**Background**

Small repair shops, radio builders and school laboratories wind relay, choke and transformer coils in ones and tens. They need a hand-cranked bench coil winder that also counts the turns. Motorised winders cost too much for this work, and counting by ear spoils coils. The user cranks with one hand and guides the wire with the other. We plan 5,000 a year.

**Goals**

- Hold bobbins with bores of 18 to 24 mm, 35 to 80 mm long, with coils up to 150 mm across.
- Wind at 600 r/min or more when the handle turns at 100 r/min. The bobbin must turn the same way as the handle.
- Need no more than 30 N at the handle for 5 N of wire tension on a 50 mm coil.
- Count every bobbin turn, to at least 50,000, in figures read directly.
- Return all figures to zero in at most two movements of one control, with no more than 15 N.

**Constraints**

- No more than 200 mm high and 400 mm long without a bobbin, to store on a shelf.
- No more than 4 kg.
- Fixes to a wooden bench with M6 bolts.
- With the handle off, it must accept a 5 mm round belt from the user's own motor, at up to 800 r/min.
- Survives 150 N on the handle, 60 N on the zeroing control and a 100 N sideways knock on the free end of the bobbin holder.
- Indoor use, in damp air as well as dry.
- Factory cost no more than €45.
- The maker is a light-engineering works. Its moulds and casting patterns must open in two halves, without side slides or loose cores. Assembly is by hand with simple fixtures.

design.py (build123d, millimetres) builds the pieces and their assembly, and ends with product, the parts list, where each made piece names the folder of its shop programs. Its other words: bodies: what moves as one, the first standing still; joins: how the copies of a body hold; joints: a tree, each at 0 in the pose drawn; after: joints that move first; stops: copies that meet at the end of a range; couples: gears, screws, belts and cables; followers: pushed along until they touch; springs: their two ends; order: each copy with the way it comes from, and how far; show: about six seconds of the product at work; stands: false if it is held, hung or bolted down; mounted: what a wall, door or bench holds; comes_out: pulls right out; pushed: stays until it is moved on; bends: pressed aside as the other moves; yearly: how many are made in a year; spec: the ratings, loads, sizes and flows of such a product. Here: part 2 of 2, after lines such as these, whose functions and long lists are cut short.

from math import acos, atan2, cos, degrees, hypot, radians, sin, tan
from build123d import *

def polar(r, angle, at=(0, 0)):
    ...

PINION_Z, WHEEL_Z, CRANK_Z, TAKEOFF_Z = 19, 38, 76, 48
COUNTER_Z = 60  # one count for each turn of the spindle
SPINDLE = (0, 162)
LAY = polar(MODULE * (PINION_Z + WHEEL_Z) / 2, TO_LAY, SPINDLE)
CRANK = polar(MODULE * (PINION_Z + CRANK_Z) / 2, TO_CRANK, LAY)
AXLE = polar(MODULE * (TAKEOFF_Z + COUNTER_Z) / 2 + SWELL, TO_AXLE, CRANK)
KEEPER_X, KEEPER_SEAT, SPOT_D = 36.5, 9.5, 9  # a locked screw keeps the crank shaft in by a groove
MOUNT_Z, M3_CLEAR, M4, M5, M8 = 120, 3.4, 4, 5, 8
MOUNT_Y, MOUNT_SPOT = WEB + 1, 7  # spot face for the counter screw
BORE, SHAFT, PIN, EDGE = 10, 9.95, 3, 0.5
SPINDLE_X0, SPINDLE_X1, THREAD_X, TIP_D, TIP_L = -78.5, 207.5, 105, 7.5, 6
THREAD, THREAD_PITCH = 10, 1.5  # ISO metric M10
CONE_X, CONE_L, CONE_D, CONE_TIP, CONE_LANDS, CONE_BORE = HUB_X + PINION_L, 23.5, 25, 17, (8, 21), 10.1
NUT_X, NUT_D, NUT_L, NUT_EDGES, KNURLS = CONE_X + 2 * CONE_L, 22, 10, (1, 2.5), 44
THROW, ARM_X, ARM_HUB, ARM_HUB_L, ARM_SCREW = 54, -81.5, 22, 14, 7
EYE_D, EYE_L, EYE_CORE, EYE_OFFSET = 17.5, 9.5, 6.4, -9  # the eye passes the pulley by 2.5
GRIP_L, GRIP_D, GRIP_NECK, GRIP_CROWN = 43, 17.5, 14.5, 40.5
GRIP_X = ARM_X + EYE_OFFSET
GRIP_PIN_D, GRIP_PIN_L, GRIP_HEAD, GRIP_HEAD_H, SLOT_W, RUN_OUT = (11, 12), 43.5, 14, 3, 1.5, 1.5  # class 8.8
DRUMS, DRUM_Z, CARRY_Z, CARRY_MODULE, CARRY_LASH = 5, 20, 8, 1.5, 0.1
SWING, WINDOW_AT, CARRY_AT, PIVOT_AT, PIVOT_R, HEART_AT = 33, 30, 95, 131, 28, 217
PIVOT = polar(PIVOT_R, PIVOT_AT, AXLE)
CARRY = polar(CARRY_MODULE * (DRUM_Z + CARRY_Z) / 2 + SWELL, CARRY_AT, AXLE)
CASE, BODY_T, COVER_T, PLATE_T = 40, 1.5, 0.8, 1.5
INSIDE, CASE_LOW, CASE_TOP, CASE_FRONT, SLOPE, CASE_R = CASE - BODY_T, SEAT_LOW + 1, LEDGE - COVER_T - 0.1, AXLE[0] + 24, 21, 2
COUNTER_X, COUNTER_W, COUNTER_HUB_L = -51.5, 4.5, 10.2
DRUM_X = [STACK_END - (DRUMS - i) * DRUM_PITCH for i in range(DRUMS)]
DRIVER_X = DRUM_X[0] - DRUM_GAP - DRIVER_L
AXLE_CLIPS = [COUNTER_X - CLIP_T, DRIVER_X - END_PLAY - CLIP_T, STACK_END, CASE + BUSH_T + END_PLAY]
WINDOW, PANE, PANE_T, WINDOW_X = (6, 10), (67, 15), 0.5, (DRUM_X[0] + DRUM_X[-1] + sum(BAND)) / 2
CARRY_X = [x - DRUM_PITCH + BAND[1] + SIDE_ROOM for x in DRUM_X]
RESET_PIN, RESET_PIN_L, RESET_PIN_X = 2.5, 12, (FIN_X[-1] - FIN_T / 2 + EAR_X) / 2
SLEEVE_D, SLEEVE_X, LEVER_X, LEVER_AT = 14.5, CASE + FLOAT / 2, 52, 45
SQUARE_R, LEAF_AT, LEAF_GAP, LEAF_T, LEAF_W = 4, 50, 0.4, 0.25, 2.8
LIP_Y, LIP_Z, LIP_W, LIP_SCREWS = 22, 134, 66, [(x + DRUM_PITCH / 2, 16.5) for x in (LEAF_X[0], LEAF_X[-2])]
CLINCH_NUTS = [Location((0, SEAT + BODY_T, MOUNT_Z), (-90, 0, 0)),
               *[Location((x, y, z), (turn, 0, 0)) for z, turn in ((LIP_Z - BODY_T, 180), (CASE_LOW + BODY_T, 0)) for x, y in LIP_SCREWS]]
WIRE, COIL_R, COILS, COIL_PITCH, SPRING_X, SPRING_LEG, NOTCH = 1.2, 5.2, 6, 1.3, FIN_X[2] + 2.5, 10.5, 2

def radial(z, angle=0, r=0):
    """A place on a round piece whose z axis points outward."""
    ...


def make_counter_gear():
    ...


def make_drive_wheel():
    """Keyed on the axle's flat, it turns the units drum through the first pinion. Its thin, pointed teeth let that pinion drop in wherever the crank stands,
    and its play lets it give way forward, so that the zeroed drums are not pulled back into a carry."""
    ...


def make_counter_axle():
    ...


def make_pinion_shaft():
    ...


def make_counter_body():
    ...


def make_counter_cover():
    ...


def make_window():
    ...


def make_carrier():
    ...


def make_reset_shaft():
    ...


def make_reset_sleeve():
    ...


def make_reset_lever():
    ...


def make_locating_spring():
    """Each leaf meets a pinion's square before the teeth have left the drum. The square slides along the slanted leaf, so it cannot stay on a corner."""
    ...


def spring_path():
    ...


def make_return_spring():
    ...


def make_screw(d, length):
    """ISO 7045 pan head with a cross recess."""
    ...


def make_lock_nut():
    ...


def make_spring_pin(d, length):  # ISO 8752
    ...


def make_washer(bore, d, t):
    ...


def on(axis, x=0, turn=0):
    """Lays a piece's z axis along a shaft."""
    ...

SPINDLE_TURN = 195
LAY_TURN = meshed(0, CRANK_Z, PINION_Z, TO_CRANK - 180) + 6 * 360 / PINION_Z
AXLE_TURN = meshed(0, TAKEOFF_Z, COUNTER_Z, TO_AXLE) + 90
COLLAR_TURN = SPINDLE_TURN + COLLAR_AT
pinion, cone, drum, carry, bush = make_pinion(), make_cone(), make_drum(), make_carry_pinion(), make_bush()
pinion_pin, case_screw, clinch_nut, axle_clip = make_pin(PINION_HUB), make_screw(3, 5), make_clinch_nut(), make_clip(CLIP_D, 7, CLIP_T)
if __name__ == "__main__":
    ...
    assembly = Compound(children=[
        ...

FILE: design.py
        Location() * make_counter_body(),  # Counter body-1
        *[place * clinch_nut for place in CLINCH_NUTS],  # Clinch nut
        Location((0, MOUNT_Y, MOUNT_Z), (90, 0, 0)) * make_screw(3, 8),  # Counter screw-1
        Location() * make_counter_cover(),  # Counter cover-1
        on(AXLE) * radial(WINDOW_X, WINDOW_AT, SLOPE - PANE_T) * make_window(),  # Window-1
        Location() * make_locating_spring(),  # Locating spring-1
        *[Location((x, y, LIP_Z + LEAF_T)) * case_screw for x, y in LIP_SCREWS],  # Case screw
        *[Location((x, y, CASE_LOW - COVER_T), (180, 0, 0)) * case_screw for x, y in LIP_SCREWS],  # Case screw
        on(AXLE, -CASE) * Rot(180, 0, 0) * bush,  # Bush-1
        on(AXLE, CASE) * bush,  # Bush-2
        on(AXLE, 0, AXLE_TURN) * make_counter_axle(),  # Counter axle-1
        on(AXLE, COUNTER_X, AXLE_TURN) * make_counter_gear(),  # Counter gear-1
        *[on(AXLE, x, 90) * axle_clip for x in AXLE_CLIPS],  # Axle clip
        on(AXLE, DRIVER_X, AXLE_TURN) * make_drive_wheel(),  # Drive wheel-1
        *[on(AXLE, x) * drum for x in DRUM_X],  # Drum
        *[on(CARRY, x, CARRY_AT) * carry for x in CARRY_X],  # Carry pinion
        on(CARRY) * make_pinion_shaft(),  # Pinion shaft-1
        on(PIVOT) * make_carrier(),  # Carrier-1
        on(PIVOT) * make_reset_shaft(),  # Reset shaft-1
        on(PIVOT) * radial(RESET_PIN_X, 90, RESET_PIN_L / 2) * make_spring_pin(RESET_PIN, RESET_PIN_L),  # Carrier pin-1
        on(PIVOT, SLEEVE_X) * make_reset_sleeve(),  # Reset sleeve-1
        on(PIVOT, LEVER_X, LEVER_AT) * make_reset_lever(),  # Reset lever-1
        on(PIVOT, LEVER_X + PLATE_T) * make_washer(5.3, 10, 1),  # Washer-1
        on(PIVOT, LEVER_X + PLATE_T + 1) * make_lock_nut(),  # Lock nut-1
        on(PIVOT, SPRING_X) * make_return_spring(),  # Return spring-1
    ])

X, LEFT = [1, 0, 0], [-1, 0, 0]
FREE_STEEL, SHEET = "free-cutting steel 11SMnPb30", "steel DC01"
STRONG_SHEET = "structural steel S355"
MADE = {
    "Frame": ("cast iron", "black paint"), "Spindle": ("steel C45", "steel"), "Lay shaft": ("steel C45", "steel"), "Crank shaft": ("steel C45", "steel"),
    "Pinion": ("steel C45", "blackened steel"), "Lay wheel": ("steel C45", "blackened steel"), "Collar": (FREE_STEEL, "zinc steel"), "Pulley": ("cast iron", "cast iron"),
    "Cone": (FREE_STEEL, "blackened steel"), "Knurled nut": (FREE_STEEL, "blackened steel"),
    "Crank gear": ("acetal (POM)", "#2e2c2c plastic"), "Takeoff gear": ("acetal (POM)", "black plastic"), "Counter gear": ("PA6", "black plastic"),
    "Crank arm": ("zinc", "#5f5e5b paint"), "Grip": ("bakelite", "black plastic"), "Grip pin": ("bolt steel 23MnB4", "blackened steel"),
    "Counter body": (SHEET, "black paint"), "Counter cover": (SHEET, "black paint"), "Window": ("PET", "clear"),
    "Counter axle": (FREE_STEEL, "steel"), "Drum": ("acetal (POM)", "black plastic"), "Carry pinion": ("PA6", "white plastic"), "Pinion shaft": (FREE_STEEL, "steel"),
    "Carrier": ("zinc", "zinc"), "Reset shaft": (FREE_STEEL, "steel"), "Reset sleeve": (FREE_STEEL, "nickel"), "Reset lever": (STRONG_SHEET, "nickel"),
    "Locating spring": ("stainless spring steel 301", "stainless steel"), "Return spring": ("spring steel", "steel"), "Drive wheel": ("acetal (POM)", "black plastic"),
}
BOUGHT = {
    "Set screw": "ISO4026 M4x6", "Keeper screw": "ISO7045 M4x16", "Crank screw": "ISO7045 M4x12", "Counter screw": "ISO7045 M3x8", "Case screw": "ISO7045 M3x5",
    "Nut": "ISO4032 M4", "Lock nut": "ISO7040 M5", "Washer": "ISO7089 M5", "Clinch nut": "CLINCH M3", "Axle clip": "DIN6799 3.2",
}


def thread(male, d, pitch, start, end, y=0):
    return {"threads": [{"male": male, "d": d, "pitch": pitch, "from": [0, y, start], "to": [0, y, end]}]}


def hinge(name, axis, x=0, parent="frame", **more):
    return {"name": name, "type": "hinge", "on": parent, "moves": name, "at": [x, *axis], "axis": X, **more}


def put(way, travel, *names):
    return {"put": list(names), "from": way, "travel": travel}


def copies(name, first, last):
    return [f"{name}-{i}" for i in range(first, last + 1)]


EXTRA = {
    "Spindle": thread(True, THREAD, THREAD_PITCH, THREAD_X, SPINDLE_X1 - TIP_L), "Knurled nut": thread(False, THREAD, THREAD_PITCH, 0, NUT_L),
    "Grip pin": thread(True, M8, 1.25, -EYE_L, -RUN_OUT), "Crank arm": thread(False, M8, 1.25, EYE_OFFSET + RUN_OUT, EYE_OFFSET + EYE_L, -THROW),
    "Frame": {"threads": [{"male": False, "d": M4, "pitch": 0.7, "from": [KEEPER_X, *polar(-KEEPER_SEAT, 0, CRANK)], "to": [KEEPER_X, *polar(-BORE / 2, 0, CRANK)]}]},
    "Locating spring": {"flexible": True},
}
PLACES = range(1, DRUMS + 1)  # each pinion turns the drum of its number
NUT_RUN = SPINDLE_X1 - TIP_L - NUT_X
NUT_OFF = 360 * NUT_RUN / THREAD_PITCH
SPRING_TIPS = [list(v) for v in (on(PIVOT, SPRING_X) * spring_path()).vertices().sort_by(Axis.Z, reverse=True)]

product = {
    "name": "Hand-crank coil winder",
    "yearly": 5000,
    "pieces": {
        **{name: {"folder": name.lower().replace(" ", "_"), "material": material, "finish": finish, **EXTRA.get(name, {})} for name, (material, finish) in MADE.items()},
        **{name: {"bought": size} for name, size in BOUGHT.items()},
        "Bush": {"bought": "flanged plain bush 4 x 5.5 x 3, flange 9.5, plastic", "material": "filled pa6 with solid lubricant", "finish": "dark grey plastic", "grams": 0.1},
        "Pinion pin": {"bought": "grooved pin 3 x 16, steel, ISO 8740", "material": "steel", "finish": "steel", "grams": 0.9},
        "Collar pin": {"bought": "grooved pin 3 x 18, steel, ISO 8740", "material": "steel", "finish": "steel", "grams": 1},
        "Drive pin": {"bought": "slotted spring pin ISO 8752 3 x 24, heavy duty, 6.32 kN", "material": "spring steel", "finish": "oiled spring steel", "grams": 0.8},
        "Carrier pin": {"bought": "slotted spring pin ISO 8752 2.5 x 12, heavy duty, 4.38 kN", "material": "spring steel", "finish": "oiled spring steel", "grams": 0.28},
    },
    "bodies": {
        "frame": ["Frame-1"],
        "crank": ["Crank shaft-1", "Drive pin-1", "Crank gear-1", "Takeoff gear-1", "Crank arm-1", "Crank screw-1", "Grip pin-1"],
        "grip": ["Grip-1"],
        "lay": ["Lay shaft-1", "Lay wheel-1", "Pinion-2", "Pinion pin-2"],
        "spindle": ["Spindle-1", "Pinion-1", "Pinion pin-1", "Collar-1", "Collar pin-1", "Pulley-1", "Set screw-1"],
        "nut": ["Knurled nut-1"],
        "cone": ["Cone-2"],
        "inner cone": ["Cone-1"],
        "axle": ["Counter axle-1", "Counter gear-1", "Drive wheel-1", *copies("Axle clip", 1, 4)],
        # The pinion shaft lies loose in the carrier's ears, shut in by the body's sides
        "reset": ["Reset shaft-1", "Carrier-1", "Carrier pin-1", "Reset sleeve-1", "Reset lever-1", "Washer-1", "Lock nut-1", "Pinion shaft-1"],
        **{f"drum {i}": [f"Drum-{i}"] for i in PLACES},
        **{f"carry {i}": [f"Carry pinion-{i}"] for i in PLACES},
    },
    "joins": [
        ["Pinion pin-1", "Spindle-1", "press"], ["Collar pin-1", "Spindle-1", "press"], ["Pinion pin-2", "Lay shaft-1", "press"], ["Drive pin-1", "Crank shaft-1", "press"],
        ["Carrier pin-1", "Reset shaft-1", "press"], ["Lay wheel-1", "Lay shaft-1", "press"], ["Window-1", "Counter cover-1", "glue"],
        ["Grip pin-1", "Crank arm-1", "glue"],  # screwed in with thread-locking adhesive
        *[[name, "Counter body-1", "press"] for name in (*copies("Clinch nut", 1, 5), "Bush-1", "Bush-2")],
    ],
    "joints": [
        hinge("crank", CRANK), hinge("grip", polar(THROW, 270, CRANK), GRIP_X - GRIP_L / 2, "crank"), hinge("lay", LAY), hinge("spindle", SPINDLE), hinge("axle", AXLE),
        {**hinge("nut", SPINDLE, NUT_X, "spindle"), "type": "screw", "pitch": THREAD_PITCH, "range": [0, NUT_OFF], "comes_out": True},
        # Off its thread the nut is taken away and the cones slide right off the tip; their ranges end with the nut's
        {**hinge("cone", SPINDLE, NUT_X, "spindle"), "type": "slide", "range": [0, NUT_RUN], "comes_out": True, "after": {"nut": NUT_OFF}},
        {**hinge("inner cone", SPINDLE, CONE_X, "spindle"), "type": "slide", "range": [0, NUT_RUN], "comes_out": True, "after": {"nut": NUT_OFF, "cone": NUT_RUN}},
        hinge("reset", PIVOT, range=[0, SWING]),
        *[hinge(f"drum {i}", AXLE, x) for i, x in enumerate(DRUM_X, 1)],
        *[hinge(f"carry {i}", CARRY, x, "reset") for i, x in enumerate(CARRY_X, 1)],
    ],
    "stops": [
        {"joint": "reset", "at": 0, "between": ["Carrier-1", "Counter body-1"]}, {"joint": "reset", "at": SWING, "between": ["Carrier-1", "Drum-1"]},
        {"joint": "nut", "at": 0, "between": ["Knurled nut-1", "Cone-2"]}, {"joint": "cone", "at": 0, "between": ["Cone-2", "Cone-1"]},
        {"joint": "inner cone", "at": 0, "between": ["Cone-1", "Pinion-1"]},
    ],
    "couples": [
        {"follows": "lay", "drive": "crank", "ratio": -CRANK_Z / PINION_Z, "between": ["Pinion-2", "Crank gear-1"]},
        {"follows": "spindle", "drive": "lay", "ratio": -WHEEL_Z / PINION_Z, "between": ["Pinion-1", "Lay wheel-1"]},
        {"follows": "axle", "drive": "crank", "ratio": -TAKEOFF_Z / COUNTER_Z, "between": ["Counter gear-1", "Takeoff gear-1"]},
    ],
    "followers": [follower for i, driver in zip(PLACES, ["Drive wheel-1", *copies("Drum", 1, DRUMS - 1)]) for follower in (
        {"joint": f"carry {i}", "between": [f"Carry pinion-{i}", driver], "pushed": True},
        {"joint": f"drum {i}", "between": [f"Drum-{i}", f"Carry pinion-{i}"], "pushed": True})],
    "bends": [["Locating spring-1", f"Carry pinion-{i}"] for i in PLACES],
    "springs": [{"copy": "Return spring-1", "from": ["frame", SPRING_TIPS[0]], "to": ["reset", SPRING_TIPS[-1]]}],
    "order": [
        {"put": ["Frame-1"]},
        {"group": "spindle", "steps": [{"put": ["Spindle-1"]}, put(LEFT, 150, "Pinion-1"), put([0, *polar(1, SPINDLE_TURN)], 25, "Pinion pin-1")]},
        put(X, 140, "@spindle"), put(LEFT, 40, "Collar-1"), put([0, *polar(1, COLLAR_TURN)], 30, "Collar pin-1"),
        {"group": "lay shaft", "steps": [{"put": ["Lay shaft-1"]}, put(X, 15, "Lay wheel-1")]},
        put(X, 280, "@lay shaft"), put(LEFT, 40, "Pinion-2"), put([0, *polar(1, LAY_TURN)], 30, "Pinion pin-2"),
        {"group": "carrier", "steps": [
            {"put": ["Carrier-1"]}, put([0, 1, 0], 35, "Return spring-1"), *[put([0, 0, 1], 20, name) for name in copies("Carry pinion", 1, DRUMS)], put(X, 80, "Pinion shaft-1")]},
        {"group": "cover", "steps": [{"put": ["Counter cover-1"]}, put([0, -1, 0], 60, "Window-1")]},
        {"group": "counter", "steps": [
            {"put": ["Counter body-1"]}, put([0, 1, 0], 60, "Clinch nut-1"),
            {"put": copies("Clinch nut", 2, 3), "path": [[0, 0, -4], [0, 60, 0]]}, {"put": copies("Clinch nut", 4, 5), "path": [[0, 0, 4], [0, 60, 0]]},
            put([0, 1, 0], 60, "@carrier"), put(X, 85, "Reset shaft-1"), put([0, 0, 1], 30, "Carrier pin-1"),
            *[put(X, 25, name) for name in ("Reset sleeve-1", "Reset lever-1", "Washer-1", "Lock nut-1")],
            put(LEFT, 10, "Bush-1"), put(X, 25, "Bush-2"),
            put([0, 0, -1], 40, "Drive wheel-1"), *[put([0, 0, -1], 40, name) for name in copies("Drum", 1, DRUMS)],
            put(X, 120, "Counter axle-1"), put([0, 0, -1], 30, *copies("Axle clip", 2, 4)),
            put([0, 0, 1], 15, "Locating spring-1"), put([0, 0, 1], 15, *copies("Case screw", 1, 2)),
            put([0, 1, 0], 60, "@cover"), put([0, 0, -1], 15, *copies("Case screw", 3, 4)),
            put(LEFT, 20, "Counter gear-1"), put([0, 0, -1], 40, "Axle clip-1")]},
        put([0, 1, 0], 70, "@counter"), put([0, -1, 0], 60, "Counter screw-1"),
        {"group": "crank shaft", "steps": [{"put": ["Crank shaft-1"]}, put([0, 1, 0], 25, "Drive pin-1"), put(X, 115, "Crank gear-1"), put(X, 115, "Takeoff gear-1")]},
        put(LEFT, 135, "@crank shaft"),
        {"group": "keeper", "steps": [{"put": ["Keeper screw-1"]}, put([0, 1, 0], 15, "Nut-1")]}, put([0, -1, 0], 40, "@keeper"),
        put(LEFT, 25, "Pulley-1"), put([0, *polar(1, COLLAR_TURN)], 25, "Set screw-1"),
        {"group": "handle", "steps": [{"put": ["Crank arm-1"]}, put(LEFT, 10, "Grip-1"), put(LEFT, 60, "Grip pin-1")]},
        put(LEFT, 30, "@handle"), put([0, -1, 0], 40, "Crank screw-1"),
        *[put(X, 150, name) for name in ("Cone-1", "Cone-2", "Knurled nut-1")],
    ],
    "show": [
        {"move": {"nut": 3600, "cone": 10 * THREAD_PITCH, "reset": SWING}, "seconds": 1}, {"move": {"nut": 0, "cone": 0, "reset": 0}, "seconds": 1},
        {"move": {"crank": 540}, "seconds": 3, "steady": True},
    ],
    "stands": False,
    "mounted": ["Frame-1"],
    "spec": {
        "size": [344, None, 181],
        "mates": [["Spindle-1", "M10"]],
        "work": [{"drive": "crank", "by": "hand", "out": "spindle", "travel": 2880, "newtons": 125}],
        # 150 N on the grip, a thumb's full force, and a knock on the spindle's tip
        "loads": [{"joint": "crank", "newton_metres": 8}, {"joint": "reset", "newtons": 60}, {"on": "Spindle-1", "newtons": 100, "way": [0, 1, 0], "at": [SPINDLE_X1 - TIP_L, *SPINDLE]}],
    },
}
